**Towed water-jet sled for burying submarine cable**

**Who and why**
- A submarine cable contractor lays coastal cable from a barge. Anchors and trawls damage cable that lies open, so it must be buried as it is laid.

**What it must do**
- Bury cable with at least 2.0 m of cover in sand and soft clay. The soil needs jet water at 7 bar.
- Pass cable up to 150 mm across its joints, never bent under 1.5 m radius. Tension is up to 5 kN, and 150 kg of cable lies in the machine.
- Go on to and off a cable that has no free end.
- Report burial depth and attitude, and show a picture.
- Be recoverable with all power lost.

**Loads and surroundings**
- Seawater to 80 m, IP68.
- Tow: 120 kN at a snag, possibly all on one leg of a two-legged bridle, leading from level to 50 degrees up.
- Umbilical: 3 kN where it leaves the machine.
- Seabed slopes of 15 degrees along and 10 degrees across the tow, with a current of 1 m/s.
- Mean ground pressure: 30 kPa at most.

**What it must fit**
- Barge supply: 440 V three-phase, 93 kW.
- Deck space: 8.0 m long, 5.2 m wide, 5.0 m high.
- Crane: 7.5 t in air, on four slings with 9.5 t bow shackles (32 mm pin, 47 mm jaw).

**Volume, cost and maker**
- One machine a year, at a build cost of EUR 350,000 or less.
- The maker is a steel fabrication yard. Its plate comes 3 m long, and there is no money for dies, moulds or patterns.

# The design

**1. What the brief fixes**

- Supply: with 3 kW kept for hydraulics, 90 kW is left for water. At 65% efficiency and 7 bar that gives 90,000 × 0.65 / 700,000 = 0.083 m³/s, or 300 m³/h.
- Weight: I aim at 6.5 t, about 55 kN in water.
- Side load: 55 × sin 10° = 9.6 kN, plus some 3.5 kN of current drag (estimated), makes 13 kN.
- Lift: if two slings of four carry 7.5 t, with a factor of 2 for the swell, each pulls 81 kN. A 9.5 t shackle allows 93 kN, and its 32 mm pin and 47 mm jaw fit the eyes' 35 mm holes and 38 mm thickness.

**2. Pumps on the sled**

Pumps on the barge would be easier to service. But 300 m³/h through 200 m of 152 mm hose loses about 2.8 bar, which the supply can't make up. Two such hoses lose less, but the crew must then handle 400 m of hose. So two bought borehole-type sets, each 150 m³/h at 7 bar and 45 kW, lie on the side decks.

**3. A hinged blade, open below**

- A fixed blade would hang 2.5 m under a machine that is 3.8 m high even without ram and hoses, and the deck allows 5 m. So the blade hinges under the front cross tube and stows level.
- Angle: at 25° even 2.0 m of cover puts the depressor's hinge some 5.4 m behind the pivot, and makes the machine about 9 m long. At 40° everything fits in 7.1 m.
- A closed cable duct would be stiffer, but needs a free cable end. Two 12.7 mm sides therefore straddle the cable, 224.6 mm apart, welded together above it by four bridges and two 6.35 mm back plates. Seven gate axles and the guide's four close the way below. With their 22 M16 bolts out, the sled is set over the cable or lifted off it.
- The first three gate rollers lie on a 1.5 m curve, and the depressor's shoe has the same radius. The narrowest pair of guide rollers leaves 201 mm.

**4. Jets**

Each side has its own pump, hose, riser, manifold and 70 × 80 mm duct. There are 48 jets of 8 mm: 48 × 50.3 mm² × 37 m/s × 0.93 = 300 m³/h. Seventeen stand under each duct, three on each manifold and four on each riser, so the whole 670 mm width has jets ahead of it. About every second sole jet slants 30° inward, to loosen the soil between the sides. The suction screens' 4 mm slots stop what would block a nozzle.

**5. Blade drive**

| | Needs | Has |
|---|---|---|
| Raise | about 30 kNm for blade and cable, plus soil | 4,737 mm² × 7 MPa × 2.62 m = 87 kNm |
| Press down | less than the 70 kNm or so that lifts the rear skis | 7,854 mm² × 1.5 MPa = 11.8 kN, about 33 kNm |

- A winch could raise the blade but not press it down. A 100/63 ram does both, and its lever is 2.65 m with the blade level, 2.79 m half way and 2.62 m at 40°.
- The 3 kW pack gives 16 l/min: 34 s up, 56 s down.
- A counterbalance valve holds the blade. A 15 bar relief valve lets it yield on hard ground. Two capped couplings take a diver's hand pump when power is lost.

**6. Pivot as keel**

The buried blade takes the 13 kN side load. At 2.5 m that is 33 kNm; over bushes 322 mm apart it puts 101 kN on each pin. On a 39 mm arm, a 79.5 mm pin sees 80 MPa. The pins are 316 in bronze bushes. Each pair of bosses is bored first, then welded in on one mandrel, which keeps them in line without boring the finished frame.

**7. Frame and tow**

- S355 pipe resists the twist when one ski rides up. The main tubes are 355.6 × 12.7 mm, flooded so that no water pressure acts on them. Through 25 mm holes a side tube would take some 5 minutes to run dry, with its water hanging on the crane; through the 80 mm holes in the main tubes and leg caps it takes half a minute. Stainless would need less paint but costs several times more, so S355 gets paint and 14 zinc anodes.
- The bridle pulls on links in lugs of their own on the front cross tube, 980 mm off the centreline. Beside the boom's pins, at 750 mm, a 6 m leg led 50° up would pass some 50 mm from the boom tube, and load it when pulled a few degrees aside. From 980 mm it passes some 230 mm away, and clears the boom until it leads some 17° inward.
- With 120 kN on one leg, the 49.5 mm pin sees about 150 MPa in bending, against 200 MPa at yield, and a lug's eye 35 MPa. A leg 17° inward pulls sideways with 35 kN, which bends a lug that takes it alone to some 200 MPa of its 345. The cross tube, pulled 430 mm outside the side tube, sees 46 MPa.
- The boom takes no tow. It holds out the umbilical, a camera and the guide's chain block. With 3 kN at its head its tubes see 25 MPa at the props, and the outriggers about 90 MPa. Pulled up against the boom's stop, the tubes see 43 MPa at their roots.

**8. Four free skis**

Two long runners are simpler, but bridge hollows. Four skis, each with 1.37 × 0.4 m of flat sole, pitch 21° either way on 49.5 mm pins. Mean pressure is 55 kN / 2.19 m² = 25 kPa.

**9. Electrics, hoses and instruments**

- One junction box sits in a cage on the front portal. Cables enter its top and bottom, so its lid comes off with nothing attached.
- Stays take the umbilical's pull before it reaches the glands.
- A pod holds the control board, attitude sensor and leak probe. An inclinometer on the blade gives burial depth; there are two cameras and four sonars.
- The red water hoses arch over the rear portal, which gives the slack for the blade's swing.
- Each pump motor has its own contactor on the barge, so one fault doesn't stop the blade from rising.

**10. Making, one machine a year**

- Plate parts: laser-cut, with edges that hands or cables meet ground or tumbled. The 31.75 mm pump saddles, their caps and the boom tongues are plasma-cut.
- Long parts: blade sides and soles are butt-welded from two lengths, since plate ends at 3 m.
- Straight pipe and hollow section: sawn. Side tubes and portal legs: coped flat, rolled and seam-welded.
- Pins, bushes, rollers and nozzles: turned from bar or rod.
- Pod clamps: laser-cut from acetal plate. Gaskets: laser-cut from EPDM sheet.
- Bought: pump sets, ram, power pack, valves, elbows, hoses, instruments, shackles, floats and anodes.

**11. Assembly and service**

1. Weld frame, portals, decks and hangers; paint.
2. Build legs and skis aside, bolt each leg on with twelve M20, then pin its ski under it.
3. Weld the blade; fit bushes, nozzles, gate rollers and depressor.
4. Lift the blade in from below, pin it, hang the ram.
5. Fit guide, tow links and boom.
6. Fit each pump with its rubber liners, elbow and check valve, strap it into its saddles, then connect the hoses.
7. Fit posts, pack, pod and junction box; connect; proof-lift.

Nozzles unscrew from outside, and a pump set lifts out once its four caps, hose and cable are off.

**12. Check against the brief**

| Target | Verdict |
|---|---|
| 2.0 m cover | Met by geometry: 2.27 m with the depressor against its lock pin; progress in soil to be tested |
| 7 bar, 93 kW, 440 V | 2 × 45 + 3 kW, if the pump sets reach 65% from supply to water, which is to be tested. 7 bar at the jets isn't shown: the pumps give it at their outlets, so the loss in valves, hoses and ducts has to be worked out and the nozzles' 8 mm bore cut to suit |
| Cable 150 mm, radius 1.5 m | Passage met: 201 mm. The first gate rollers and the shoe keep to 1.5 m; the bend where the cable enters the guide is to be tested |
| 5 kN tension, 150 kg | To be tested with cable |
| No free end | Met: with the eleven axles out, the way is open below, 201 mm at its narrowest for a 150 mm cable |
| Depth, attitude, picture | Met; the depressor has no sensor, so its free travel can put the depth reading about 0.2 m out |
| Recovery without power | Met down to some 50 m, where a diver on air can work the hand pump. Missed from there to 80 m, where it takes mixed-gas diving: hoses must run from the ram's couplings up the umbilical to a hand pump on the barge. Their bore, their way over the frame and the drag that they add to the umbilical's 3 kN have to be worked out |
| 80 m, IP68 | Glands and depth gauge are rated for 10 bar; pressure test to be done |
| 120 kN tow, level to 50° | Tow pins, lugs and cross tube met by calculation; a snag on one ski or the blade is to be tested. The bridle clears the boom until a leg leads some 17° inward, and the barge has to keep within that |
| 3 kN umbilical | Met by calculation, with the umbilical lashed to the eye at the boom's head by 10 mm rope, 1.5 kN in each of its two parts; the grip of the rope's turns on the umbilical is to be tested |
| Slopes and current | Along: met, the skis pitch 21° against 15°. Across: tipping about 17 kNm against 93 kNm; holding line to be tested |
| 30 kPa | Met: 25 kPa |
| 8.0 × 5.2 × 5.0 m | Met: 7.1 × 4.65 × 4.9 m, over boom eye, sonars and ram |
| 7.5 t | 6.5 t estimated; to be weighed. Leaving the sea with all its water, up to 1.5 t, the frame would make that 8.0 t. So it is lifted at no more than 3 m a minute, on which the portals run dry. The main tubes, with 0.9 t, come clear only 19 s before the skis, so the lift must stop for half a minute with the skis still in the water. That leaves 6.7 t, with 0.16 t in the water hoses; the load on the hook is to be read at the first lift |
| EUR 350,000 | Not shown: quotes and the yard's hours have to be added up before release; S355, cut plate, stock pipe and bought pumps serve it |

Weak spots:
- Boom and outriggers are light, and must never be towed by. A chain eye's 36 mm hole would take a tow shackle's 32 mm pin, so the eye at the boom's head has a hole of 20 mm.
- The junction box's lid reaches about 150 of 316's 200 MPa at 80 m, the least margin of the housings.
- Freeing the cable means undoing 22 bolts. Hands then reach under a blade that oil alone would hold. So a 2 t chain is first shackled between the eye under the rear portal's beam and the one on the blade, and the blade is let down until it hangs in it: 30 kNm / 2.88 m = 10 kN. The chain is loose gear, and only the crew's rule sees that it is fitted, so this hazard stays open: the blade needs a locking pin or prop of its own on the frame.

Not yet in the model that follows:
- Needed before release: hand pump hoses and the blade's lock.

design.py (build123d, millimetres) builds the pieces and their assembly, and ends with product, the parts list, where each made piece names the folder of its shop programs. Its other words: bodies: what moves as one, the first standing still; joins: how the copies of a body hold; joints: a tree, each at 0 in the pose drawn; stops: copies that meet at the end of a range; loops: pins that close a linkage; cables: drawn only; order: each copy with the way it comes from, and how far; show: about six seconds of the product at work; stands: false if it is held, hung or bolted down; comes_out: pulls right out; digs: goes into the ground; yearly: how many are made in a year; spec: the ratings, loads, sizes and flows of such a product; drives: what moves each axis; tools: tool points with their payload. Part 1 of 5:

FILE: design.py
"""Towed water-jet cable burial sled. +x is the direction of tow."""
from functools import cache
from math import acos, atan2, cos, degrees, dist, hypot, radians, sin, sqrt, tan

from build123d import *


def sind(angle):
    return sin(radians(angle))


def cosd(angle):
    return cos(radians(angle))


def tand(angle):
    return tan(radians(angle))


def polar(r, angle, about=(0, 0)):
    return about[0] + r * cosd(angle), about[1] + r * sind(angle)


def turned(point, angle, about=(0, 0)):
    """A point of a frame that is turned by angle and has its origin at about."""
    return polar(hypot(*point), degrees(atan2(point[1], point[0])) + angle, about)


def bolt_circle(pcd, count):
    """Holes that straddle the centre lines."""
    return [polar(pcd / 2, (k + 0.5) * 360 / count) for k in range(count)]


SIDES = (-1, 1)  # starboard, port
T3, T6, T8, T10, T13, T19, T32 = 3.04, 6.35, 7.94, 9.53, 12.7, 19.05, 31.75  # stock plate
CLEAR = {3: 3.4, 5: 5.5, 8: 9, 10: 11, 12: 13.5, 16: 17.5, 20: 22}  # clearance holes
PITCH = {3: 0.5, 5: 0.8, 8: 1.25, 10: 1.5, 12: 1.75, 16: 2, 20: 2.5, 24: 3}
CORE = {3: 2.5, 5: 4.2, 8: 6.8, 10: 8.5, 12: 10.2, 16: 14, 24: 21}  # tap drills
FLOOD_D = 25  # the large hollow members flood, vent and drain through such holes
DRAIN_D = 80  # those of the main tubes and the legs, which must run dry as the crane lifts them
EDGE_BREAK = 0.5  # ground on cut pieces too large for the tumbler, for hands, cables and paint
UP = (Align.CENTER, Align.CENTER, Align.MIN)

# Main frame
AXIS_Z = 1110
FRONT, REAR = 1635, -1635  # cross tubes
SIDE_Y = 550  # side tubes
TUBE_D, TUBE_WALL = 355.6, 12.7  # JIS 350A
TUBE_R = TUBE_D / 2
SIDE_FLOOD = 1400  # from the cross tube

# Legs
LEGS = [(x, s) for x in (FRONT, REAR) for s in SIDES]
LEG_Y = 1700
LEG_D, LEG_WALL, LEG_BEND = 317.5, 12.7, 457  # stock pipe next to JIS 300A, on a long radius elbow
LEG_ELBOW_D = 318.5  # JIS 300A
LEG_FLANGE_D, LEG_FLANGE_BORE = 475, 280
LEG_BOLTS = bolt_circle(420, 12)
JOINT_Y = LEG_Y - LEG_BEND - T19  # where the flanges meet
CROSS_HALF = JOINT_Y - T19
ELBOW_Z = AXIS_Z - LEG_BEND
LEG_PIPE, LEG_CAP_D = 50, 335
LEG_END_Z = ELBOW_Z - LEG_PIPE - T19
CHEEK_Y, CHEEK_TOP = 60, 65  # from the leg's axis; half width under the cap
CHEEK_TOE, CHEEK_TOE_H, CHEEK_WAIST = (60, 130), 20, -30  # the stop faces, along the sole
EYE_R, EYE_HOLE, EYE_OUT, EYE_FOOT = 40, 36, 50, 42  # chain eyes
HEAD_EYE_HOLE = 20  # at the boom's head, too small for a tow shackle's pin

# Pins and bushes
PIN_BORE, PIN_PLAY, PIN_END_PLAY = 50, 0.5, 0.8
PIN_HEAD_D, PIN_HEAD, PIN_TAP = 63, 10, 24
PIN_WASHER_D = 70
BUSH_SEAT, BUSH_TIGHT, BUSH_FLANGE_D, BUSH_FLANGE = 60, 0.09, 75, 6  # each flange is shut in by the next plate, so no bush can walk out
BUSH_CLOSES = 0.1  # a bore is turned so much over size, and closes as it is pressed in
CHAMFER = 1

# Skis, about their pins
SKI_TILT = {FRONT: 21, REAR: 7}
SKI_SWING = 21  # each way from level
SKI_TAIL, SKI_FLAT, SKI_DROP, SKI_W = 770, 600, 175, 400
SKI_BEND_R, SKI_NOSE_ANGLE, SKI_NOSE, SKI_TIP_W = 300, 30, 350, 190
SKI_WALL_Y, SKI_WALL_ROOT, SKI_WALL_TIP = 188, 100, 18
SKI_FLOOR = T10 - SKI_DROP
SKI_BEND_AT = (SKI_FLAT, SKI_FLOOR + SKI_BEND_R)
SKI_NOSE_AT = polar(SKI_BEND_R, SKI_NOSE_ANGLE - 90, SKI_BEND_AT)
SKI_WALL_TOP = polar(SKI_WALL_ROOT, SKI_NOSE_ANGLE + 90, SKI_NOSE_AT)
SKI_CHEEK_RUN = (SKI_NOSE - 8, (SKI_W - SKI_TIP_W) / 2 - 3)  # along the nose, inward
SKI_LUG_Y = CHEEK_Y + T19 / 2 + BUSH_FLANGE + 1 + T13 / 2
SKI_LUG_R, SKI_RIB_H, SKI_EAR = 58, 80, (400, -15)
SKI_DRAIN = 25
SKI_TRANSOM = 8 + T19 - SKI_TAIL  # its inner face
SKI_ANODES = (-620, -450)  # with the thick transom they make the ski hang nose up
ANODE_D, ANODE_H, ANODE_SEAT, ANODE_PAD_D = 120, 32, 16, 60
BEAM_ANODE_Y, BLADE_ANODE_Y = 280, 65
PIN_Z = SKI_TAIL * sind(SKI_TILT[FRONT]) + SKI_DROP * cosd(SKI_TILT[FRONT])
LEG_EYE_Z = ELBOW_Z + sqrt(LEG_BEND**2 - (LEG_BEND - SKI_LUG_Y) ** 2)

# Chains
LINK_D, LINK_PITCH, LINK_W = 13, 58, 50
SKI_LINKS, SKI_CHAIN_ANGLE = 5, -72
LINK_SEAT = 11  # an end link's inside, from the centre of its hole

# Portals
PORTALS = FRONT_PORTAL, REAR_PORTAL = 770, -1200
PORTAL_D, PORTAL_WALL, PORTAL_BEND, PORTAL_Z = 215.9, 7.94, 203, 3250  # next to JIS 200A, on short radius elbows
PORTAL_R, PORTAL_LEG, PORTAL_BAR = PORTAL_D / 2, PORTAL_Z - PORTAL_BEND - AXIS_Z, 2 * (SIDE_Y - PORTAL_BEND)
PORTAL_ELBOW_D = 216.3  # JIS 200A
PORTAL_FLOOD = 200  # above the frame's axis
BEAM_Z = {FRONT_PORTAL: 2330, REAR_PORTAL: 2480}
BEAM_W, BEAM_H, BEAM_INSET = 180, 300, 20
BEAM_HALF = SIDE_Y - sqrt(PORTAL_R**2 - (BEAM_W / 2) ** 2)
LIFT_Y, LIFT_UP, LIFT_R, LIFT_HOLE, LIFT_FOOT = 300, 185, 52, 35, (105, 20)
LIFT_CHEEK_D = 85  # cheek plates fill the shackle's jaw
HORN = [(135, 60), (175, 470, 25), (95, 490, 25), (75, 200, 10)]  # carries the transponder
COIL_HANGER_Z, COIL_HANGER, COIL_HANGER_HOLE = 2875, (240, 190), 175  # the pump cable's spare turns are lashed to it
SHACKLE_PIN, SHACKLE_GAP, SHACKLE_WIRE, SHACKLE_BOW, SHACKLE_LONG = 32, 47, 28, 37.5, 108  # 9.5 t bow shackle
HOOK = ((FRONT_PORTAL + REAR_PORTAL) / 2, 0, 5650)  # where the slings meet

# Decks and cradle
DECK_Z, DECK_OUT, DECK_FROM, DECK_TO = 1680, 1200, -1320, 970
RAIL_W, RAIL_H, BOX_WALL = 76.2, 127, 4.8
DECK_IN = SIDE_Y + PORTAL_R
DECK_UNDER = DECK_Z - RAIL_H
JOISTS = [-1170 + 620 * k for k in range(4)]
JOIST_WALL, JOIST_GAUGE = 9.525, 44
JOIST_LONG = DECK_OUT - DECK_IN - 2 * RAIL_W
BRACE_TOP, BRACE_FOOT = (440, 635), (8, 45)  # from the side tube's axis; angles on that tube
BRACE_FLANGE_W, BRACE_FLANGE_SHORT = 100, 20
RAIL_RIB, RAIL_RIBS = (25, RAIL_H - 4 * BOX_WALL), [-1045 + 845 * k + s * 65 for k in range(3) for s in SIDES]
CRADLE_X, CRADLE_Z, CRADLE_BOX, CRADLE_WALL, CRADLE_LEAN = (-290, 260), 1000, 38.1, 3.2, 35
CRADLE_H = DECK_UNDER - CRADLE_Z
CRADLE_STRUT = CRADLE_H / cosd(CRADLE_LEAN)
CRADLE_HANGER_Y = -DECK_OUT + RAIL_W - CRADLE_BOX / 2
CRADLE_FOOT_Y = -DECK_OUT + 12 - CRADLE_H * tand(CRADLE_LEAN)
CRADLE_MID, CRADLE_SPAN = sum(CRADLE_X) / 2, CRADLE_X[1] - CRADLE_X[0]
CRADLE_FLOOR, CRADLE_FLOOR_Y, CRADLE_RUNG_UP = (610, 500), -1360, 255
PACK, PACK_BOLTS = (460, 380, 215), [(x, y) for x in (-190, 190) for y in (-150, 150)]  # hydraulic power pack
PACK_PORTS = (-150, -80, 40, 130)  # rod side, piston side, valve lead, supply

# Pumps and water pipes
PUMP_X, PUMP_Y, PUMP_Z = -1190, (DECK_IN + DECK_OUT) / 2, 2080  # the discharge face
BOWL_D, MOTOR_D = 265, 192
HEAD_LONG, BOWL_LONG, STAGES, INLET_LONG = 190, 190, 2, 220
SCREEN_SLOT, SCREEN_SLOTS = 4, 90  # what passes the suction screen passes the nozzles too
INLET_AT = HEAD_LONG + STAGES * BOWL_LONG
MOTOR_AT = INLET_AT + INLET_LONG
BELL_LONG, SHELL_LONG, FOOT_LONG = 90, 880, 160
SHELL_AT = MOTOR_AT + BELL_LONG
FOOT_AT = SHELL_AT + SHELL_LONG
PUMP_LONG = FOOT_AT + FOOT_LONG
SHAFT_R, PUMP_BUSH_R, PUMP_BUSH_LONG = 20, 26, 40
BOWL_M, BELL_M, SPIGOT_LONG, KEY, KEY_AT = 250, 90, 14, (8, 12, 60), 135  # threaded spigots, impeller keys
PUMP_BUSHES = (150, 210, 400, SHELL_AT - PUMP_BUSH_LONG, FOOT_AT)
BED_HALF, BED_WALL, BED_GAUGE, BED_OVER = 85, 12.7, 48, 60
BED_FROM, BED_LONG = JOISTS[0] + JOIST_GAUGE - BED_OVER, JOISTS[-1] - JOISTS[0] + 2 * BED_OVER
HEAD_SADDLE_X, MOTOR_SADDLES = -1085, (-345, 235, 525)
SADDLE_GAP, SADDLE_BOLT, SADDLE_EAR, SADDLE_RIM, SADDLE_EAR_H, SADDLE_TAP = 3, 48, 72, 24, 35, 30
LINER_T, LINER_SET, LINER_W, LINER_WRAP = 6, 4.8, 40, 357  # as cut, as squeezed: rubber takes up the scatter of the cut and welded seats
HEAD_SEAT, MOTOR_SEAT = BOWL_D + 2 * LINER_SET, MOTOR_D + 2 * LINER_SET
WATER_D, WATER_WALL, WATER_BEND = 165.1, 6.35, 229  # JIS 150A
WATER_ELBOW_D = 165.2
FLANGE_D, FLANGE_BORE, FLANGE_BOLTS = 280, 152, bolt_circle(240, 8)  # face of JIS 10K 150A
GASKET_T, GASKET_SET = 3, 2.5  # full face; as cut, as squeezed
VALVE_LONG, CAST_FLANGE = 410, 22
VALVE_X = PUMP_X - GASKET_SET - T19 - WATER_BEND
VALVE_Z = PUMP_Z + WATER_BEND + T19 + GASKET_SET
COUPLING_LONG, HOSE_D = 240, 196
HOSE_WAYS = {-1: [(-1425, -915, 3550), (-1305, -875, 4000), (-1000, -795, 4330), (-560, -680, 4430), (-150, -540, 4310), (200, -400, 4010), (400, -300, 3670)],
             1: [(-1375, 970, 3495), (-1140, 995, 3890), (-755, 1015, 4085), (-230, 970, 4065), (200, 765, 3845), (420, 485, 3435)]}

# Jet blade, about its pivot. Its two sides straddle the cable, each with a water duct and a pump of its own.
# The cable way between them is open below, and shut only by gate rollers on bolted axles: with those and the guide's
# four axles out, the sled is set over a laid cable or lifted off it, with no need of a free end
PIVOT_Z, BLADE_SWING = 620, 40  # the heel then lies 2.5 m under the seabed
BLADE_HALF, BLADE_TOP, BLADE_SOLE, BLADE_NOSE = 125, 170, -240, 90
BLADE_IN, BLADE_FLOOR = BLADE_HALF - T13, BLADE_SOLE + T19
SOLE_W, SOLE_Y = 100, 165  # the gate rollers pass between the two soles
SOLE_SEAM, SIDE_SEAM = -2795, -2600  # butt welds, since plate comes 3 m long
HEEL_X, HEEL_R, HEEL_ANGLE = -3285, 2800, 30
HEEL_AT = (HEEL_X, BLADE_SOLE + HEEL_R)
DUCT_W, DUCT_H, DUCT_FROM, DUCT_ANGLE = 70, 80, -330, 18  # inside; from the seabed's level in work to so far round the heel
DUCT_OUT, DUCT_TOP, DUCT_R = BLADE_HALF + DUCT_W + T10, BLADE_FLOOR + DUCT_H + T10, HEEL_R - T19 - DUCT_H
CABLE_BEND, BED_Z, BED_END = 1500, -55, -600  # the cable's least radius, which the first gate rollers and the depressor's shoe follow
GATE_D, GATE_GAP, GATE_PLAY = 75, 2 * BLADE_IN, 1
GATE_AXLE = GATE_GAP - GATE_PLAY  # it slips in between the painted sides
GATES = [*(polar(CABLE_BEND - GATE_D / 2, 90 - a, (BED_END, BED_Z - CABLE_BEND)) for a in (20.5, 12.5, 4.5)), *((-1150 - 750 * k, BED_Z - GATE_D / 2) for k in range(4))]
# 48 jets of 8 mm pass the pumps' 300 m3/h at 7 bar: 17 under each duct, 3 on each manifold and 4 on each riser, so that all that is towed through the soil has jets ahead of it
NOZZLES = [-380 - 230 * k for k in range(17)]  # along each sole
SLANT, SLANT_BORE, SLANT_FLOOR = 30, 12, -8  # every second one fires inward, to loosen the soil between the sides
SOCKET_D, SOCKET_HOLE, SOCKET_LONG, SOCKET_PROUD = 38.1, 38.5, 22, 10  # welded through the thin walls, for their nozzles
MANIFOLD_JETS, MANIFOLD_JET_Y, RISER_JETS = (110, 310), 260, [140 + 240 * k for k in range(4)]  # up the manifold's front, across; up the riser
SOLE_NOZZLES = [(x, 0) for x in NOZZLES if x > SOLE_SEAM]
NOZZLE_M, NOZZLE_BORE, NOZZLE_HEX, NOZZLE_HEAD, NOZZLE_LONG, NOZZLE_NECK = 24, 8, 31.75, 14, 22, (20, 5)  # 14 mm of thread hold, as in a pipe fitting of this size
MANIFOLD = [(-2490, 150), (-2440, BLADE_FLOOR), (-2200, BLADE_FLOOR), (-2010, 150)]
MANIFOLD_W, MANIFOLD_BEND, MANIFOLD_LAND = 180, 22, 10
WINDOW_AT, WINDOW = (-2320, -177), (200, 44)  # from the manifold into the duct
RISER_X, RISER_Y, RISER_LEAN, RISER_LONG, RISER_TIE_AT, RISER_TIE_W = -2250, 215, 25, 1640, 1150, 130
RISER_Z = MANIFOLD[0][1] + T19
BRIDGE_FROM, BRIDGE_TO, HEAD_BRIDGE, BRIDGE = -400, -2785, -80, (200, 270)  # they join the two sides over the cable way, the head one over the pivot
BRIDGE_PITCH = (BRIDGE_FROM - BRIDGE_TO) / 2
BRIDGES = (BRIDGE_FROM, BRIDGE_FROM - BRIDGE_PITCH, BRIDGE_TO)
BLADE_BACK = (BRIDGE_PITCH - BRIDGE[0], 2 * BLADE_HALF - T13)  # from bridge to bridge, so that the two sides bear a side load as one channel
# The bosses are bored first, and each pair is welded into its plates on one mandrel, which holds them in line to 0.2; the pins' play takes half a degree
BLADE_PIN_D, BLADE_PIN_PLAY, BLADE_SEAT, BLADE_BUSH_FLANGE = 80, 0.5, 95, (120, 8)
BOSS_PILOT, BOSS_PILOT_LONG, WELD_PLAY = 110, 10, 0.4
BOSS_D, BLADE_BOSS_LONG, HANGER_BOSS_LONG = 150, 66, 62
DOUBLER_FROM, DOUBLER_TO, DOUBLER_FOOT, DOUBLER_CORNER = -200, HEAD_BRIDGE + BRIDGE[0] / 2, -150, 20  # welded all round, it leads the boss's load into the side and the head bridge
BLADE_BUSH_LONG = 60
HANGER_BOSS_Y = BLADE_HALF + BLADE_BOSS_LONG + BLADE_BUSH_FLANGE[1] + 1
BLADE_PIN_LONG, BLADE_PIN_HEAD, BLADE_PIN_BOLTS, BOSS_TAP = 130, 18, bolt_circle(118, 4), 26
NIPPLE_M, NIPPLE_TAP, GREASE_AT, GREASE_D = 10, 12, 76, 5  # a cross hole leads the grease into the bush
HANGER_Y = 222
HANGER = [(-200, -70), (175, -70), (175, -310, 40), (395, -480, 40), (395, -770, 40), (-40, -770, 60), (-200, -560, 100)]  # about the cross tube
HANGER_STAY = (133, -245)
GUSSET = (290, 205)

# Lift ram
TRUNNION = (-1535, BEAM_Z[REAR_PORTAL])
RAM_EYE = (BRIDGES[-1], BLADE_TOP + T19 + 70)  # on the blade
RAM_FOOT = (FRONT + RAM_EYE[0], PIVOT_Z + RAM_EYE[1])
RAM_LEAN = degrees(atan2(RAM_FOOT[0] - TRUNNION[0], TRUNNION[1] - RAM_FOOT[1]))
RAM_CLOSED = dist(TRUNNION, RAM_FOOT)
RAM_FOOT_DOWN = turned(RAM_EYE, BLADE_SWING, (FRONT, PIVOT_Z))
RAM_STROKE = dist(TRUNNION, RAM_FOOT_DOWN) - RAM_CLOSED
RAM_D, RAM_BORE, ROD_D, RAM_UP, RAM_DOWN, RAM_BLOCK, ROD_EYE = 115, 100, 63, 2480, 200, (150, 170, 100), (100, 50)
RAM_PORTS = (110, 170)  # above the trunnion
RAM_COUPLING = (28, 45)  # capped, for a diver's hand pump
ROD_LUG_Y, ROD_LUG_R = ROD_EYE[1] / 2 + 1 + T19 / 2, 55
RAM_CHEEK_Y = RAM_BLOCK[1] / 2 + 1 + BUSH_FLANGE + T19 / 2
RAM_LUG_FROM = REAR_PORTAL - BEAM_W / 2 - T10 - TRUNNION[0]
RAM_LUG, RAM_CHEEK_R = (125, 240), 65
RAM_BOLTS = [(RAM_LUG_FROM - x, z) for x in (45, 97) for z in (-80, 80)]

# Depressor, about its hinge
DEPRESSOR_AT, DEPRESSOR_SWING, DEPRESSOR_EAR = (-3585, 205), 60, (55, 75)
DEPRESSOR_FLOAT = 12  # in work it rides on the cable so far, up to the lock pin, and the shoe's front edge stays clear of the cable
SHOE_R, SHOE_W, SHOE_LOW, SHOE_ARC = CABLE_BEND, 200, (-415, -125), (15, -30)
SHOE_AT = (SHOE_LOW[0], SHOE_LOW[1] + SHOE_R)
DEPRESSOR_ARM_Y, HUB_D, HUB_LONG = 80, 76.2, 2 * BLADE_IN - 1
BAR_D, BAR_LONG = 31.75, 260
BAR_REST = BLADE_TOP + BAR_D / 2 - DEPRESSOR_AT[1]
DEPRESSOR_BARS = [(-365, BAR_REST), turned((120, BAR_REST), DEPRESSOR_SWING)]
HANDLE_HALF, HANDLE_H, HANDLE_ANGLE = 56, 120, -28  # at the toe
LOCK_D, LOCK_HOLE, LOCK_EAR_R, LOCK_LONG = 25, 26, 35, 2 * BLADE_HALF + 40
LOCK_AT = turned((-150, 64.5), -DEPRESSOR_FLOAT)  # over the arms; through their holes, the same pin holds the depressor open

# Cable guide, about its pins. The hoop joins its sides above the cable; below, only the four bolted axles do.
GUIDE_AT, GUIDE_WORK, GUIDE_SWING = (1965, 430), 12, 20
GUIDE_Y = HANGER_Y + T19 + 2
GUIDE_IN, GUIDE_OUT = GUIDE_Y - T19 / 2, GUIDE_Y + T19 / 2
GUIDE_HEEL, GUIDE_HEEL_H, GUIDE_HEEL_RISE, PEG_AT, PEG_LONG, REST_D = -215, 55, 25, -180, 30, 38.1
RESTS = [turned((PEG_AT, GUIDE_HEEL_H + REST_D / 2), lift - GUIDE_HEEL_RISE) for lift in (0, GUIDE_WORK)]
STOP_PEG = turned((PEG_AT, -GUIDE_HEEL_H - BAR_D / 2), GUIDE_SWING - GUIDE_HEEL_RISE)
GUIDE_BELLY = [(-10, -85, 60), (500, -65, 1500), (1100, -150, 15), (1130, -50, 15)]
GUIDE_ROLLERS = [(170, 75), (420, 70), (670, 45), (920, 0)]
GUIDE_DIP, GUIDE_EAR_R = 55, 32
ROLLER_D, ROLLER_LONG, ROLLER_BORE, AXLE_D, AXLE_TAP = 110, 232, 39, 38.1, 32
ROLLER_PLAY, ROLLER_GAP = 2.5, 0.4  # end play, since acetal swells in sun and water; between the two rollers of an axle
BRACKETS = [((a[0] + b[0]) / 2, (a[1] + b[1]) / 2 - GUIDE_DIP - 20) for a, b in zip(GUIDE_ROLLERS, GUIDE_ROLLERS[1:])]
BRACKET_W, BRACKET_TIP_Y, SIDE_ROLLER_D, SIDE_ROLLER_LONG, ROLLER_WASHER_D = 90, 103, 75, 200, 50
SIDE_ROLLER_Y = (138, 152, 192)  # a bellmouth that narrows to less than the blade's cable way
GUIDE_EAR = (520, 145)  # for the stay
HOOP_D, HOOP_WALL, HOOP_BEND, HOOP_H, HOOP_LEAN, HOOP_AT = 60.3, 3.9, 180, 1190, 23, (1060, -140)
HOOP_CAP_D = 56
HOOP_HALF = GUIDE_OUT + HOOP_D / 2

TOW_AT, TOW_LUG_R, TOW_LUG_WRAP = (255, 0), 70, (-42, 42)  # from the cross tube
TOW_Y = 980  # so far outboard, the bridle clears the boom
TOW_LINK_D, TOW_LINK_W, TOW_LINK_LONG = 32, 144, 200

# Boom, about its pins: u along it, w square to it. It holds out the umbilical, a camera and the guide's chain block, and takes no tow
BOOM_UP, BOOM_Y, BOOM_PITCH, BOOM_SWING = 290, 750, 24.5, 20
BOOM_AT = (FRONT, AXIS_Z + BOOM_UP)
BOOM_D, BOOM_WALL = 139.7, 6.35  # JIS 125A
BOOM_ROOT, BOOM_SPLICE, BOOM_TIP_Y = 150, 2090, 80
BOOM_NOSE = 400
BOOM_RUN = (BOOM_SPLICE - BOOM_ROOT - T19, BOOM_Y - BOOM_TIP_Y)
BOOM_LONG, BOOM_SPLAY = hypot(*BOOM_RUN), degrees(atan2(BOOM_RUN[1], BOOM_RUN[0]))
BOOM_HEAD = BOOM_SPLICE + T19 + BOOM_NOSE
ROOT_PLATE, SPLICE_PLATE, TONGUE_R, TONGUE_HEEL, TONGUE_FOOT = (185, 175), (350, 205), 60, 118, 75
BOOM_TIE = (980, 1110)
BOOM_LUG_R, BOOM_LUG_WRAP = 62, (52, 128)
BOOM_DRAINS = [(s * 40, -28) for s in SIDES]
BOOM_LUG_Y = (T32 + BUSH_FLANGE) / 2 + 1 + T19 / 2
PROP_U, PROP_W = 1060, 45
BOOM_CAMERA_U, BOOM_BANDS = 1750, (230, 560, 1000)

# Outriggers under the boom
OUTRIGGER_AT, OUTRIGGER_PITCH, OUTRIGGER_LONG, OUTRIGGER_BOX = (1800, 1222), 15, 1020, 76.2
OUTRIGGER_Y = BOOM_Y - (PROP_U - BOOM_ROOT - T19) * tand(BOOM_SPLAY)
OUTRIGGER_BARS, BAR_BOX, BAR_WALL = (620, 985), 50.8, 3.2
OUTRIGGER_BAR = 2 * OUTRIGGER_Y - OUTRIGGER_BOX
OUTRIGGER_GUSSET, OUTRIGGER_WRAP = 240, (2, 62)
GUARD_D, GUARD_HALF, GUARD_H, GUARD_BEND = 15.875, 250, 190, 32

# Instrument posts and tabs
POST_Y, POST_SEAT_Z, POST_TOP, POST_D, POST_WALL = 1060, 1400, 2305, 60.3, 3.9
POST_PLATE, POST_BOLTS, POST_SADDLE_Y, POST_SADDLE_W = (200, 150), [(x, y) for x in (-78, 78) for y in (-55, 55)], 20, 110
POST_LONG, ARM_FROM, ARM_TO = POST_TOP - POST_SEAT_Z - T10, 500, 2230
TAB, TAB_PITCH = (170, 70), 90
TRANSPONDER_AT, TRANSPONDER_LEAN = (128, 375), 58  # on the horn
HORN_HOLES = [polar(s * TAB_PITCH / 2, TRANSPONDER_LEAN, TRANSPONDER_AT) for s in SIDES]

# Umbilical cage and bend shoe
CAGE_X, CAGE_Z, CAGE, CAGE_RIM, CAGE_BACK = 1090, (3040, 3510), 400, 50, 100
CAGE_BAR_D, CAGE_BAR_WALL = 38.1, 3.2
CAGE_BARS = [(x, y) for x in (-175, 175) for y in (-175, 175)] + [(0, -175)]
CAGE_H = CAGE_Z[1] - CAGE_Z[0] - T13
CAGE_PLATE_W, CAGE_SADDLE_Y, CAGE_SADDLE_H = 250, 40, 170
SHOE_WHEEL_AT, SHOE_WHEEL_R, SHOE_WHEEL_RIM, SHOE_SPOKES, SHOE_SPOKE_W, SHOE_WHEEL_Y = (1455, 3450), 160, 24, 3, 24, 62
DRUM_D, DRUM_WALL, DRUM_LONG = 203.2, 6.35, 2 * SHOE_WHEEL_Y - T13

# Electronics pod
CAN_D, CAN_WALL, POD_TUBE = 139.7, 6.35, 400
CAN_BORE = CAN_D - 2 * CAN_WALL
CAN_FLANGE_D, CAN_FLANGE, CAN_BOLTS = 188, 20, bolt_circle(166, 6)
LID, SPIGOT, SPIGOT_PLAY, ORING_CORD, GROOVE_D, GROOVE_W = 14, 16, 0.2, 4, 120.6, 5
POD_AT = (-170, -DECK_IN - RAIL_W / 2, 2360)
POD_DRAIN = 20  # over the foot of the pod's post, just clear of the weld
CLAMP, CLAMP_T, CLAMP_GAP, CLAMP_BOLT, CLAMP_TAP = (210, 100), 20, 3, 86, 30
POD_CLAMPS, SHELF = (-105, 105), (280, 220)
GLAND_PITCH, GLAND_THREAD = 1.5, 12
POWER_D, LINE_D, SIGNAL_D = 26, 13, 7  # pump cable 4 x 16 mm2 with two pilots; yellow line and power pack cable; instrument lead
GLANDS = {16: (22, 21, SIGNAL_D), 20: (26, 24, LINE_D), 36: (46, 31, POWER_D)}  # thread: spanner, height, cable
SEALS = {16: (24, 16.7, 1.5), 20: (28, 20.7, 1.5), 36: (46, 36.7, 2)}  # bonded seals under them: outside, bore, thickness
POD_GLANDS = [polar(42, -10 + 50 * k) for k in range(5)]
EARTH_OUT, EARTH_WAY, EARTH_TAP, SHELF_EARTH = 45, 300, 14, (-60, -60)  # the bond from the pod to the frame and its anodes
EARTH_AT = polar(EARTH_OUT, EARTH_WAY)
LUG_W, LUG_T, LUG_END, LUG_D, LUG_BORE, LUG_CRIMP = 13, 2, 23.5, 7.5, 5.5, 11  # ring terminal 16 mm2, M8
TRAY_Y, TRAY_FOOT, TRAY_NECK, TRAY_W, TRAY_LONG, TRAY_BEND = -36, 36, 44, 90, 345, 4
TRAY_SCREWS, LID_TAP = [(-12, -12), (12, -12)], 12
TRAY_FLARE = (25, 75)
BOARD, BOARD_T, BOARD_HOLES, STANDOFF = (200, 88), 1.6, [(x, y) for x in (-75, 75) for y in (-36, 36)], 8
PLUG_REACH = 70  # from the rear flange's face to the sockets, which are plugged with the rear lid off
BOARD_AT = POD_TUBE + 2 * CAN_FLANGE - SPIGOT - PLUG_REACH - BOARD[0] / 2  # its middle, from the front spigot's end
PLUG_X, PLUG_Y = BOARD[0] / 2 - 9.5, (-35.5, -21.5, 0, 21.5, 35.5)
PROBE, PROBE_REACH, PROBE_LEAD_D = (10, 4, 20), 35, 2  # the leak probe lies on the tube's floor, so far in from the rear flange's face
PROBE_PLUG = (44, 38)  # its socket on the board

# Junction box, along z from the inside of its back. The cables enter its top and bottom, so the lid comes off with nothing on it
BOX_SIZE, BOX_DEEP, BOX_BACK, BOX_RIM, BOX_GASKET, BOX_GASKET_SET = (254, 304.8), 120, (350, 400), (310, 360), 5, 4
BOX_INSIDE = (BOX_SIZE[0] - 2 * T13, BOX_SIZE[1] - 2 * T13)
BOX_FEET, BOX_EARTH, CAGE_EARTH = [(x, y) for x in (-86, 86) for y in (-182, 182)], (160, 135), (105, 135)
BOX_BOLTS = [*((x, s * 166) for x in (-90, 0, 90) for s in SIDES), *((s * 141, y) for y in (-135, -45, 45, 135) for s in SIDES)]
BOX_PORTS = (-74, 74, -20, 20)  # starboard pump, port pump, power pack, pod
BOX_GLANDS = {-1: (36, 36, 20, 16), 1: (36, 36, 20, 20)}  # out below, in above
TERMINALS, TERMINAL_FOOT, TERMINAL_SCREWS = (185, 60, 80), (185, 100, 3), [(0, -41), (0, 41)]

# Umbilical and floats
UMBILICAL = [(1670, -10, 3110), (1910, -60, 2690), (2200, -280, 2330), (2530, -500, 2000), (2780, -640, 1790), (3110, -760, 1550), (3390, -840, 1330), (3750, -900, 1170)]
GRIP_D, GRIP_LONG, LINE_AT = 105, 190, (32, 0)  # the breakout moulded on it, and the yellow line through that
BINDING_D, BINDING_W = 112, 24
FLOAT_D, FLOAT_WALL, FLOAT_EAR = 340, 9, (112, 160)
FLOATS = [(1870, 90, 2495), (2125, -380, 2015), (2365, -170, 1895), (3240, -870, 1130)]


# ---------------------------------------------------------------- drawing aids

class via(tuple):
    """A point on an arc between two corners of an outline."""


def outline(*corners, mode=Mode.ADD):
    """A closed outline through corners (x, y), rounded corners (x, y, radius) and arcs."""
    points = []
    for k, corner in enumerate(corners):
        if len(corner) == 2:
            points.append((Vector(*corner), isinstance(corner, via)))
            continue
        here, before, after = (Vector(*c[:2]) for c in (corner, corners[k - 1], corners[(k + 1) % len(corners)]))
        a, b = (before - here).normalized(), (after - here).normalized()
        half = a.get_angle(b) / 2
        leg, rise = corner[2] / tand(half), corner[2] / sind(half) - corner[2]
        points += [(here + a * leg, False), (here + (a + b).normalized() * rise, True), (here + b * leg, False)]
    edges = []
    for k, (point, on_arc) in enumerate(points):
        after, arc_follows = points[(k + 1) % len(points)]
        if on_arc:
            edges.append(Edge.make_three_point_arc(points[k - 1][0], point, after))
        elif not arc_follows and (after - point).length > 1e-6:
            edges.append(Edge.make_line(point, after))
    face = Face(Wire(edges))
    return add(face if face.normal_at().Z > 0 else -face, mode=mode)


def arc(r, start, end, about=(0, 0)):
    return [polar(r, start, about), via(polar(r, (start + end) / 2, about)), polar(r, end, about)]


def lobe(centre, r, before, after):
    """Corners of an eye whose flanks run tangent from before to after, anticlockwise."""
    start, end = (degrees(atan2(p[1] - centre[1], p[0] - centre[0]) + way * acos(r / dist(p[:2], centre))) for p, way in ((before, 1), (after, -1)))
    return arc(r, start, start + (end - start) % 360, centre)


def holes(d, *centres):
    with Locations(*centres):
        Circle(d / 2, mode=Mode.SUBTRACT)


def rim_edges(plate, axis=Axis.Z, seam=None):
    """The outlines of a plate's two outermost faces along an axis, without the end that is butt-welded at x = seam."""
    faces = plate.faces().filter_by(axis).sort_by(axis)
    return ShapeList(edge for face in (faces[0], faces[-1]) for edge in face.outer_wire().edges() if seam is None or abs(edge.center().X - seam) > EDGE_BREAK)


def dressed(plate):
    """A plate with its edges broken all round."""
    with BuildPart() as part:
        add(plate)
        chamfer(rim_edges(part), EDGE_BREAK)
    return part.part


def dressed_ends(bar):
    """A sawn length along z with the edges of both ends broken, inside and out."""
    with BuildPart() as part:
        add(bar)
        chamfer(part.faces().filter_by(Axis.Z).edges(), EDGE_BREAK)
    return part.part


def flood_holes(d, at, hole=FLOOD_D):
    """Through both walls of a pipe along z."""
    with Locations((0, 0, at)):
        Cylinder(hole / 2, 2 * d, rotation=(90, 0, 0), mode=Mode.SUBTRACT)


def tapped_hole(plane, d, depth):
    """A blind thread under the plane, drilled three pitches deeper."""
    core, drilled = CORE[d] / 2, depth + 3 * PITCH[d]
    return plane * revolved((0, 0), (d / 2, 0), (d / 2, -depth), (core, -depth), (core, -drilled), (0, -drilled - core / tand(70)))


def revolved(*corners):
    with BuildPart() as solid:
        with BuildSketch(Plane.XZ):
            outline(*corners)
        revolve(axis=Axis.Z)
    return solid.part


def pipe(d, wall, length, mitres=(0, 0)):
    """Round pipe along z; a mitre turns the cut about y."""
    with BuildPart() as part:
        with BuildSketch(Plane.XY.offset(-d)):
            Circle(d / 2)
            if wall:
                holes(d - 2 * wall, (0, 0))
        extrude(amount=length + 2 * d)
        split(bisect_by=Plane((0, 0, 0), z_dir=(-sind(mitres[0]), 0, cosd(mitres[0]))))
        split(bisect_by=Plane((0, 0, length), z_dir=(-sind(mitres[1]), 0, cosd(mitres[1]))), keep=Keep.BOTTOM)
    return part.part


def vented_pipe(d, wall, length, hole=FLOOD_D):
    with BuildPart() as part:
        add(pipe(d, wall, length))
        flood_holes(d, length / 2, hole)
    return part.part


def box_tube(w, h, wall, length, mitre=0):
    with BuildPart() as part:
        with BuildSketch(Plane.XY.offset(-w)):
            RectangleRounded(w, h, 2 * wall)
            RectangleRounded(w - 2 * wall, h - 2 * wall, wall, mode=Mode.SUBTRACT)
        extrude(amount=length + 2 * w)
        split(bisect_by=Plane((0, 0, 0), z_dir=(-sind(mitre), 0, cosd(mitre))))
        split(bisect_by=Plane((0, 0, length), z_dir=(-sind(mitre), 0, cosd(mitre))), keep=Keep.BOTTOM)
    return part.part


def angle_bar(wall, length, gauge, stations):
    """Unequal angle along z, with bolt holes in its short leg."""
    with BuildPart() as part:
        with BuildSketch():
            outline((0, 0), (RAIL_W, 0), (RAIL_W, wall), (wall, wall), (wall, RAIL_H), (0, RAIL_H))
        extrude(amount=length)
        with BuildSketch(Plane.XZ):
            with Locations(*((gauge, z) for z in stations)):
                Circle(CLEAR[16] / 2)
        extrude(amount=-wall, mode=Mode.SUBTRACT)
    return part.part


def cope(angle, d, wall):
    """Where a branch's bore meets a frame tube, from that tube's axis."""
    return sqrt(TUBE_R**2 - ((d / 2 - wall) * sind(angle)) ** 2)


def coped_pipe(d, wall, length, flood_at, hole=FLOOD_D):
    """Rolled from plate, so the cope is square to the wall and leaves a vee for the weld."""
    rims = [Edge.make_spline([Vector(*polar(r, a), cope(a, d, wall)) for a in range(0, 360, 5)], periodic=True, parameters=list(range(73))) for r in (d / 2 - wall - 2, d / 2 + 2)]
    with BuildPart() as part:
        with BuildSketch():
            Circle(d / 2)
            holes(d - 2 * wall, (0, 0))
        extrude(amount=length)
        extrude(Face.make_surface_from_curves(*rims), amount=TUBE_D, dir=(0, 0, -1), mode=Mode.SUBTRACT)
        flood_holes(d, flood_at, hole)
    return part.part


def rectangle_plate(size, t, corner=0, d=0, centres=(), flood=False):
    with BuildPart() as part:
        with BuildSketch():
            RectangleRounded(*size, corner) if corner else Rectangle(*size)
            if centres:
                holes(d, *centres)
            if flood:
                holes(FLOOD_D, (0, 0))
        extrude(amount=t / 2, both=True)
    return part.part


def ring_plate(d, bore, t, hole=0, centres=()):
    with BuildPart() as part:
        with BuildSketch():
            Circle(d / 2)
            if bore:
                holes(bore, (0, 0))
            if centres:
                holes(hole, *centres)
        extrude(amount=t / 2, both=True)
    return part.part


# ---------------------------------------------------------------- main frame

def make_cross_tube():
    return vented_pipe(TUBE_D, TUBE_WALL, 2 * CROSS_HALF, DRAIN_D)


def make_side_tube():
    return coped_pipe(TUBE_D, TUBE_WALL, FRONT, SIDE_FLOOD, DRAIN_D)


def make_leg_flange():
    return dressed(ring_plate(LEG_FLANGE_D, LEG_FLANGE_BORE, T19, CLEAR[20], LEG_BOLTS))


def make_portal_leg():
    return coped_pipe(PORTAL_D, PORTAL_WALL, PORTAL_LEG, PORTAL_FLOOD)


def make_portal_bar():
    return vented_pipe(PORTAL_D, PORTAL_WALL, PORTAL_BAR)


def make_beam_chord():
    with BuildPart() as chord:
        with BuildSketch():
            Rectangle(BEAM_W, 2 * SIDE_Y)
            holes(PORTAL_D, (0, -SIDE_Y), (0, SIDE_Y))
            holes(FLOOD_D, (0, 0))
        extrude(amount=T10 / 2, both=True)
    return chord.part


def make_beam_web():
    with BuildPart() as web:
        add(rectangle_plate((2 * BEAM_HALF, BEAM_H), T10))
        chamfer(rim_edges(web).filter_by(Axis.X), EDGE_BREAK)  # its ends are welded to the legs
    return web.part


def lifting_eye(horn):
    right, left = LIFT_FOOT, (-LIFT_FOOT[0] - 15, LIFT_FOOT[1])
    rise = [(LIFT_FOOT[0] + 15, LIFT_FOOT[1]), *horn]
    with BuildPart() as eye:
        with BuildSketch():
            outline(right, *rise, *lobe((0, LIFT_UP), LIFT_R, (rise[-1][0], LIFT_UP) if horn else rise[-1], left), left)
            holes(PORTAL_D, (0, 0))
            holes(LIFT_HOLE, (0, LIFT_UP))
            if horn:
                holes(CLEAR[8], *HORN_HOLES)
        extrude(amount=T19 / 2, both=True)
    return eye.part


def make_lifting_eye():
    return lifting_eye([])


def make_horn_eye():
    return dressed(lifting_eye(HORN))


def make_eye_cheek():
    return ring_plate(LIFT_CHEEK_D, LIFT_HOLE, T10)


def make_coil_hanger():
    reach, half = COIL_HANGER[0], COIL_HANGER[1] / 2
    with BuildPart() as hanger:
        with BuildSketch():
            outline((40, -half), (reach, -half, 30), (reach, half, 30), (40, half))
            holes(PORTAL_D, (0, 0))
            holes(EYE_HOLE, (COIL_HANGER_HOLE, 0))
        extrude(amount=T10 / 2, both=True)
    return hanger.part


def make_anode_pad():
    return ring_plate(ANODE_PAD_D, 12, T19)


def make_ram_lug():
    with BuildPart() as lug:
        with BuildSketch():
            back, half = RAM_LUG_FROM - RAM_LUG[0], RAM_LUG[1] / 2
            outline((RAM_LUG_FROM, -half), (RAM_LUG_FROM, half), (back, half, 15), (back, -half, 15))
            holes(CLEAR[16], *RAM_BOLTS)
        extrude(amount=T19 / 2, both=True)
    return lug.part


def make_ram_cheek():
    front, back, half = RAM_LUG_FROM - 18, RAM_LUG_FROM - RAM_LUG[0], RAM_LUG[1] / 2
    with BuildPart() as cheek:
        with BuildSketch():
            outline((front, -half, 10), (front, half, 10), (back, half), *lobe((0, 0), RAM_CHEEK_R, (back, half), (back, -half)), (back, -half))
            holes(CLEAR[16], *RAM_BOLTS)
            holes(BUSH_SEAT, (0, 0))
        extrude(amount=T19 / 2, both=True)
    return cheek.part


HANGER_GUIDE = (GUIDE_AT[0] - FRONT, GUIDE_AT[1] - AXIS_Z)


def make_hanger():
    with BuildPart() as hanger:
        with BuildSketch():
            outline(*HANGER)
            holes(TUBE_D, (0, 0))
            holes(BOSS_D + WELD_PLAY, (0, PIVOT_Z - AXIS_Z))
            holes(PIN_BORE, HANGER_GUIDE)
            holes(EYE_HOLE, HANGER_STAY)
            holes(CLEAR[20], *((HANGER_GUIDE[0] + x, HANGER_GUIDE[1] + z) for x, z in RESTS))
        extrude(amount=T19 / 2, both=True)
        chamfer(rim_edges(hanger).sort_by_distance((0, 0, 0))[2:], EDGE_BREAK)  # all but the seat on the cross tube
    return hanger.part


def make_hanger_gusset():
    with BuildPart() as gusset:
        with BuildSketch():
            outline((0, -20), (0, -GUSSET[1]), (25, -GUSSET[1]), (GUSSET[0], -25), (GUSSET[0], 0), (20, 0))
        extrude(amount=T13 / 2, both=True)
    return gusset.part


def sleeve_section(d, bore, length):
    r, b, c = d / 2, bore / 2, CHAMFER
    return (b + c, 0), (r - c, 0), (r, c), (r, length - c), (r - c, length), (b + c, length), (b, length - c), (b, c)


def make_hanger_boss():
    with BuildPart() as boss:
        with BuildSketch(Plane.XZ):
            outline(*sleeve_section(BOSS_D, BLADE_PIN_D, HANGER_BOSS_LONG))
        revolve(axis=Axis.Z)
        add([tapped_hole(Plane((*at, HANGER_BOSS_LONG)), 12, BOSS_TAP) for at in BLADE_PIN_BOLTS], mode=Mode.SUBTRACT)
    return boss.part


def make_stop_peg():
    return pipe(BAR_D, 0, PEG_LONG)


def make_rest_peg():
    return pipe(REST_D, (REST_D - CLEAR[20]) / 2, PEG_LONG)


def tube_lug(eye, r, wrap):
    """Stands on the cross tube, from whose axis its eye is measured."""
    low, high = (polar(TUBE_R + 18, a) for a in wrap)
    with BuildPart() as lug:
        with BuildSketch():
            outline(low, *lobe(eye, r, low, high), high, *arc(TUBE_R, *wrap[::-1]))
            holes(PIN_BORE, eye)
        extrude(amount=T19 / 2, both=True)
        chamfer(rim_edges(lug), EDGE_BREAK)
    return lug.part


def make_boom_lug():
    return tube_lug((0, BOOM_UP), BOOM_LUG_R, BOOM_LUG_WRAP)


def make_tow_lug():
    return tube_lug(TOW_AT, TOW_LUG_R, TOW_LUG_WRAP)


# ---------------------------------------------------------------- outriggers

def on_outrigger(along, up):
    return turned((along, up), OUTRIGGER_PITCH, OUTRIGGER_AT)


def on_boom(u, w):
    return turned((u, w), BOOM_PITCH, BOOM_AT)


def make_outrigger():
    return dressed_ends(box_tube(OUTRIGGER_BOX, OUTRIGGER_BOX, BOX_WALL, OUTRIGGER_LONG))


def make_outrigger_gusset():
    low, high = ((x - FRONT, z - AXIS_Z) for x, z in (on_outrigger(OUTRIGGER_GUSSET, up) for up in (-22, 22)))
    with BuildPart() as gusset:
        with BuildSketch():
            outline(polar(TUBE_R + 15, OUTRIGGER_WRAP[0]), low, high, polar(TUBE_R + 15, OUTRIGGER_WRAP[1]), *arc(TUBE_R, *OUTRIGGER_WRAP[::-1]))
        extrude(amount=T10 / 2, both=True)
        chamfer(rim_edges(gusset), EDGE_BREAK)
    return gusset.part


def make_outrigger_bar():
    return box_tube(BAR_BOX, BAR_BOX, BAR_WALL, OUTRIGGER_BAR)


PROP_TOP = on_boom(PROP_U, -BOOM_D / 2)
PROP_H = PROP_TOP[1] - OUTRIGGER_AT[1] - (PROP_TOP[0] - OUTRIGGER_AT[0]) * tand(OUTRIGGER_PITCH) - OUTRIGGER_BOX / 2 / cosd(OUTRIGGER_PITCH)


def make_prop():
    half = PROP_W / 2
    with BuildPart() as prop:
        with BuildSketch():
            outline((half, half * tand(BOOM_PITCH)), (-half, -half * tand(BOOM_PITCH)), (-half, -PROP_H - half * tand(OUTRIGGER_PITCH)), (half, -PROP_H + half * tand(OUTRIGGER_PITCH)))
        extrude(amount=T19 / 2, both=True)
        chamfer(rim_edges(prop), EDGE_BREAK)
    return prop.part


def hoop(d, wall, half, high, bend):
    with BuildPart() as part:
        with BuildLine(Plane.XZ) as path:
            FilletPolyline((-half, 0), (-half, high), (half, high), (half, 0), radius=bend)
        with BuildSketch():
            with Locations((-half, 0)):
                Circle(d / 2)
                if wall:
                    Circle(d / 2 - wall, mode=Mode.SUBTRACT)
        sweep(path=path.wire())
    return part.part


def make_guard():
    return hoop(GUARD_D, 0, GUARD_HALF, GUARD_H, GUARD_BEND)


TAB_HOLES = [(s * TAB_PITCH / 2, 0) for s in SIDES]


def make_instrument_tab():
    return rectangle_plate(TAB, T8, 5, CLEAR[8], TAB_HOLES)


# ---------------------------------------------------------------- decks, cradle, pump beds

JOIST_HOLES = [JOIST_LONG / 2 + s * (BED_HALF + BED_GAUGE) for s in SIDES]
BED_HOLES = [x + JOIST_GAUGE - BED_FROM for x in JOISTS]
BRACE_EDGE = polar(TUBE_R, BRACE_FOOT[0]), (BRACE_TOP[1], DECK_UNDER - AXIS_Z)


def make_deck_rail():
    return dressed_ends(box_tube(RAIL_W, RAIL_H, BOX_WALL, DECK_TO - DECK_FROM))


def make_rail_rib():
    out, half = RAIL_RIB[0], RAIL_RIB[1] / 2
    with BuildPart() as rib:
        with BuildSketch():
            outline((0, -half), (out, -half, 8), (out, half, 8), (0, half))
        extrude(amount=T10 / 2, both=True)
    return rib.part


def make_joist():
    return angle_bar(JOIST_WALL, JOIST_LONG, JOIST_GAUGE, JOIST_HOLES)


def make_brace_web():
    with BuildPart() as web:
        with BuildSketch():
            outline(BRACE_EDGE[1], (BRACE_TOP[0], BRACE_EDGE[1][1]), *arc(TUBE_R, *BRACE_FOOT[::-1]))
        extrude(amount=T10 / 2, both=True)
        chamfer(rim_edges(web), EDGE_BREAK)
    return web.part


def make_brace_flange():
    return dressed(rectangle_plate((dist(*BRACE_EDGE) - 2 * BRACE_FLANGE_SHORT, BRACE_FLANGE_W), T10, 5))


def make_cradle_hanger():
    return box_tube(CRADLE_BOX, CRADLE_BOX, CRADLE_WALL, CRADLE_H)


def make_cradle_strut():
    return box_tube(CRADLE_BOX, CRADLE_BOX, CRADLE_WALL, CRADLE_STRUT, CRADLE_LEAN)


def make_cradle_rung():
    return box_tube(CRADLE_BOX, CRADLE_BOX, CRADLE_WALL, CRADLE_SPAN - CRADLE_BOX)


def make_cradle_floor():
    return dressed(rectangle_plate(CRADLE_FLOOR, T10, 10, CLEAR[12], PACK_BOLTS))


def make_bed_rail():
    return dressed_ends(angle_bar(BED_WALL, BED_LONG, BED_GAUGE, BED_HOLES))


def saddle_bolts(d):
    return [s * (d / 2 + SADDLE_BOLT) for s in SIDES]


def saddle(d):
    ear, low, rail = d / 2 + SADDLE_EAR, DECK_Z + 12 - PUMP_Z, DECK_Z + RAIL_H + 15 - PUMP_Z
    flank = [(BED_HALF, low), (BED_HALF, rail), (BED_HALF - 20, -d / 2 - 50, 30), (ear, -65, 20), (ear, -SADDLE_GAP)]
    with BuildPart() as part:
        with BuildSketch():
            outline(*flank, *((-c[0], *c[1:]) for c in reversed(flank)))
            holes(d, (0, 0))
        extrude(amount=T32 / 2, both=True)
        add([tapped_hole(Plane((x, -SADDLE_GAP, 0), z_dir=(0, 1, 0)), 16, SADDLE_TAP) for x in saddle_bolts(d)], mode=Mode.SUBTRACT)
    return part.part


def saddle_cap(d):
    with BuildPart() as part:
        with BuildSketch():
            Circle(d / 2 + SADDLE_RIM)
            Rectangle(d + 2 * SADDLE_EAR, 2 * (SADDLE_GAP + SADDLE_EAR_H))
            holes(d, (0, 0))
            split(bisect_by=Plane((0, SADDLE_GAP, 0), z_dir=(0, 1, 0)))
        extrude(amount=T32 / 2, both=True)
        with BuildSketch(Plane.XZ):
            with Locations(*((x, 0) for x in saddle_bolts(d))):
                Circle(CLEAR[16] / 2)
        extrude(amount=-d, mode=Mode.SUBTRACT)
    return part.part


def make_motor_saddle():
    return dressed(saddle(MOTOR_SEAT))


def make_head_saddle():
    return dressed(saddle(HEAD_SEAT))


def make_motor_cap():
    return dressed(saddle_cap(MOTOR_SEAT))


def make_head_cap():
    return dressed(saddle_cap(HEAD_SEAT))


def liner(d):
    """A strip of rubber round the pump set."""
    with BuildPart() as part:
        with BuildSketch(Plane.XZ):
            with Locations(((d + LINER_T) / 2, 0)):
                Rectangle(LINER_T, LINER_W)
        revolve(axis=Axis((0, 0, 0), (0, 0, -1)), revolution_arc=LINER_WRAP)
    return part.part


def make_head_liner():
    return liner(BOWL_D)


def make_motor_liner():
    return liner(MOTOR_D)


def make_water_flange():
    return ring_plate(FLANGE_D, FLANGE_BORE, T19, CLEAR[20], FLANGE_BOLTS)


def make_gasket():
    return ring_plate(FLANGE_D, FLANGE_BORE, GASKET_T, CLEAR[20], FLANGE_BOLTS)


# ---------------------------------------------------------------- legs and skis

def make_leg_pipe():
    return pipe(LEG_D, LEG_WALL, LEG_PIPE)


def make_leg_cap():
    return dressed(ring_plate(LEG_CAP_D, DRAIN_D, T19))

def make_leg_cheek():  # its toes stop the ski
    toe = [*((x, SKI_FLOOR) for x in CHEEK_TOE), (CHEEK_TOE[1], SKI_FLOOR + CHEEK_TOE_H)]
    flank = [*(turned(corner, SKI_SWING) for corner in toe), (CHEEK_TOP, CHEEK_WAIST), (CHEEK_TOP, LEG_END_Z - PIN_Z)]
    with BuildPart() as cheek:
        with BuildSketch():
            outline(*flank, *((-x, z) for x, z in reversed(flank)))
            holes(BUSH_SEAT, (0, 0))
        extrude(amount=T19 / 2, both=True)
        chamfer(rim_edges(cheek), EDGE_BREAK)
    return cheek.part


def chain_eye(hole):
    low, high = (0, -EYE_FOOT), (0, EYE_FOOT)
    with BuildPart() as eye:
        with BuildSketch():
            outline(low, *lobe((EYE_OUT, 0), EYE_R, low, high), high)
            holes(hole, (EYE_OUT, 0))
        extrude(amount=T13 / 2, both=True)
    return eye.part


def make_chain_eye():
    return chain_eye(EYE_HOLE)


def make_boom_eye():
    return chain_eye(HEAD_EYE_HOLE)


SKI_NOSE_CORNERS = [(0, -SKI_W / 2), (SKI_NOSE, -SKI_TIP_W / 2), (SKI_NOSE, SKI_TIP_W / 2), (0, SKI_W / 2)]


def make_ski_sole():
    start, end = -90, SKI_NOSE_ANGLE - 90
    inner, outer = (arc(r, start, end, SKI_BEND_AT) for r in (SKI_BEND_R, SKI_BEND_R + T10))
    nose = Plane((SKI_NOSE_AT[0], 0, SKI_NOSE_AT[1]), x_dir=(cosd(SKI_NOSE_ANGLE), 0, sind(SKI_NOSE_ANGLE)), z_dir=(-sind(SKI_NOSE_ANGLE), 0, cosd(SKI_NOSE_ANGLE)))
    taper = degrees(atan2(SKI_W - SKI_TIP_W, 2 * SKI_NOSE))
    with BuildPart() as tip:
        with BuildSketch():
            outline(*SKI_NOSE_CORNERS)
        extrude(amount=-T10)
        for k in (0, -1):  # its edge breaks run on flush from those of the flanks
            face = tip.faces().sort_by(Axis.Z)[k]
            chamfer(face.edges().sort_by(Axis.X)[1:], EDGE_BREAK * cosd(taper), EDGE_BREAK, reference=face)
    with BuildPart() as sole:
        with BuildSketch(Plane.XZ):
            outline((-SKI_TAIL, -SKI_DROP), *outer, *inner[::-1], (-SKI_TAIL, SKI_FLOOR))
        extrude(amount=SKI_W / 2, both=True)
        tail = sole.edges().filter_by(Axis.Y).sort_by(Axis.X)[:2]
        chamfer(rim_edges(sole, Axis.Y).sort_by(Axis.X)[2:-2] + tail, EDGE_BREAK)
        add(nose * tip.part)
    return sole.part


def make_ski_side():
    with BuildPart() as wall:
        with BuildSketch():
            outline((-SKI_TAIL, SKI_FLOOR), *arc(SKI_BEND_R, -90, SKI_NOSE_ANGLE - 90, SKI_BEND_AT), SKI_WALL_TOP, (-SKI_TAIL, SKI_WALL_TOP[1], 8))
        extrude(amount=T8 / 2, both=True)
        chamfer(rim_edges(wall), EDGE_BREAK)
    return wall.part


def make_ski_bow():
    long = hypot(*SKI_CHEEK_RUN)
    with BuildPart() as bow:
        with BuildSketch():
            outline((0, 0), (long, 0), (long, SKI_WALL_TIP, 5), (0, SKI_WALL_ROOT))
        extrude(amount=T8 / 2, both=True)
        chamfer(rim_edges(bow), EDGE_BREAK)
    return bow.part


def make_ski_tail():
    half, high = SKI_WALL_Y - T8 / 2, SKI_WALL_TOP[1] - SKI_FLOOR - 8
    with BuildPart() as tail:
        with BuildSketch():
            outline((SKI_DRAIN - half, 0), (half - SKI_DRAIN, 0), (half, SKI_DRAIN), (half, high), (-half, high), (-half, SKI_DRAIN))
            holes(FLOOD_D, (0, SKI_DRAIN + 10))
        extrude(amount=T19 / 2, both=True)
        chamfer(rim_edges(tail), EDGE_BREAK)
    return tail.part
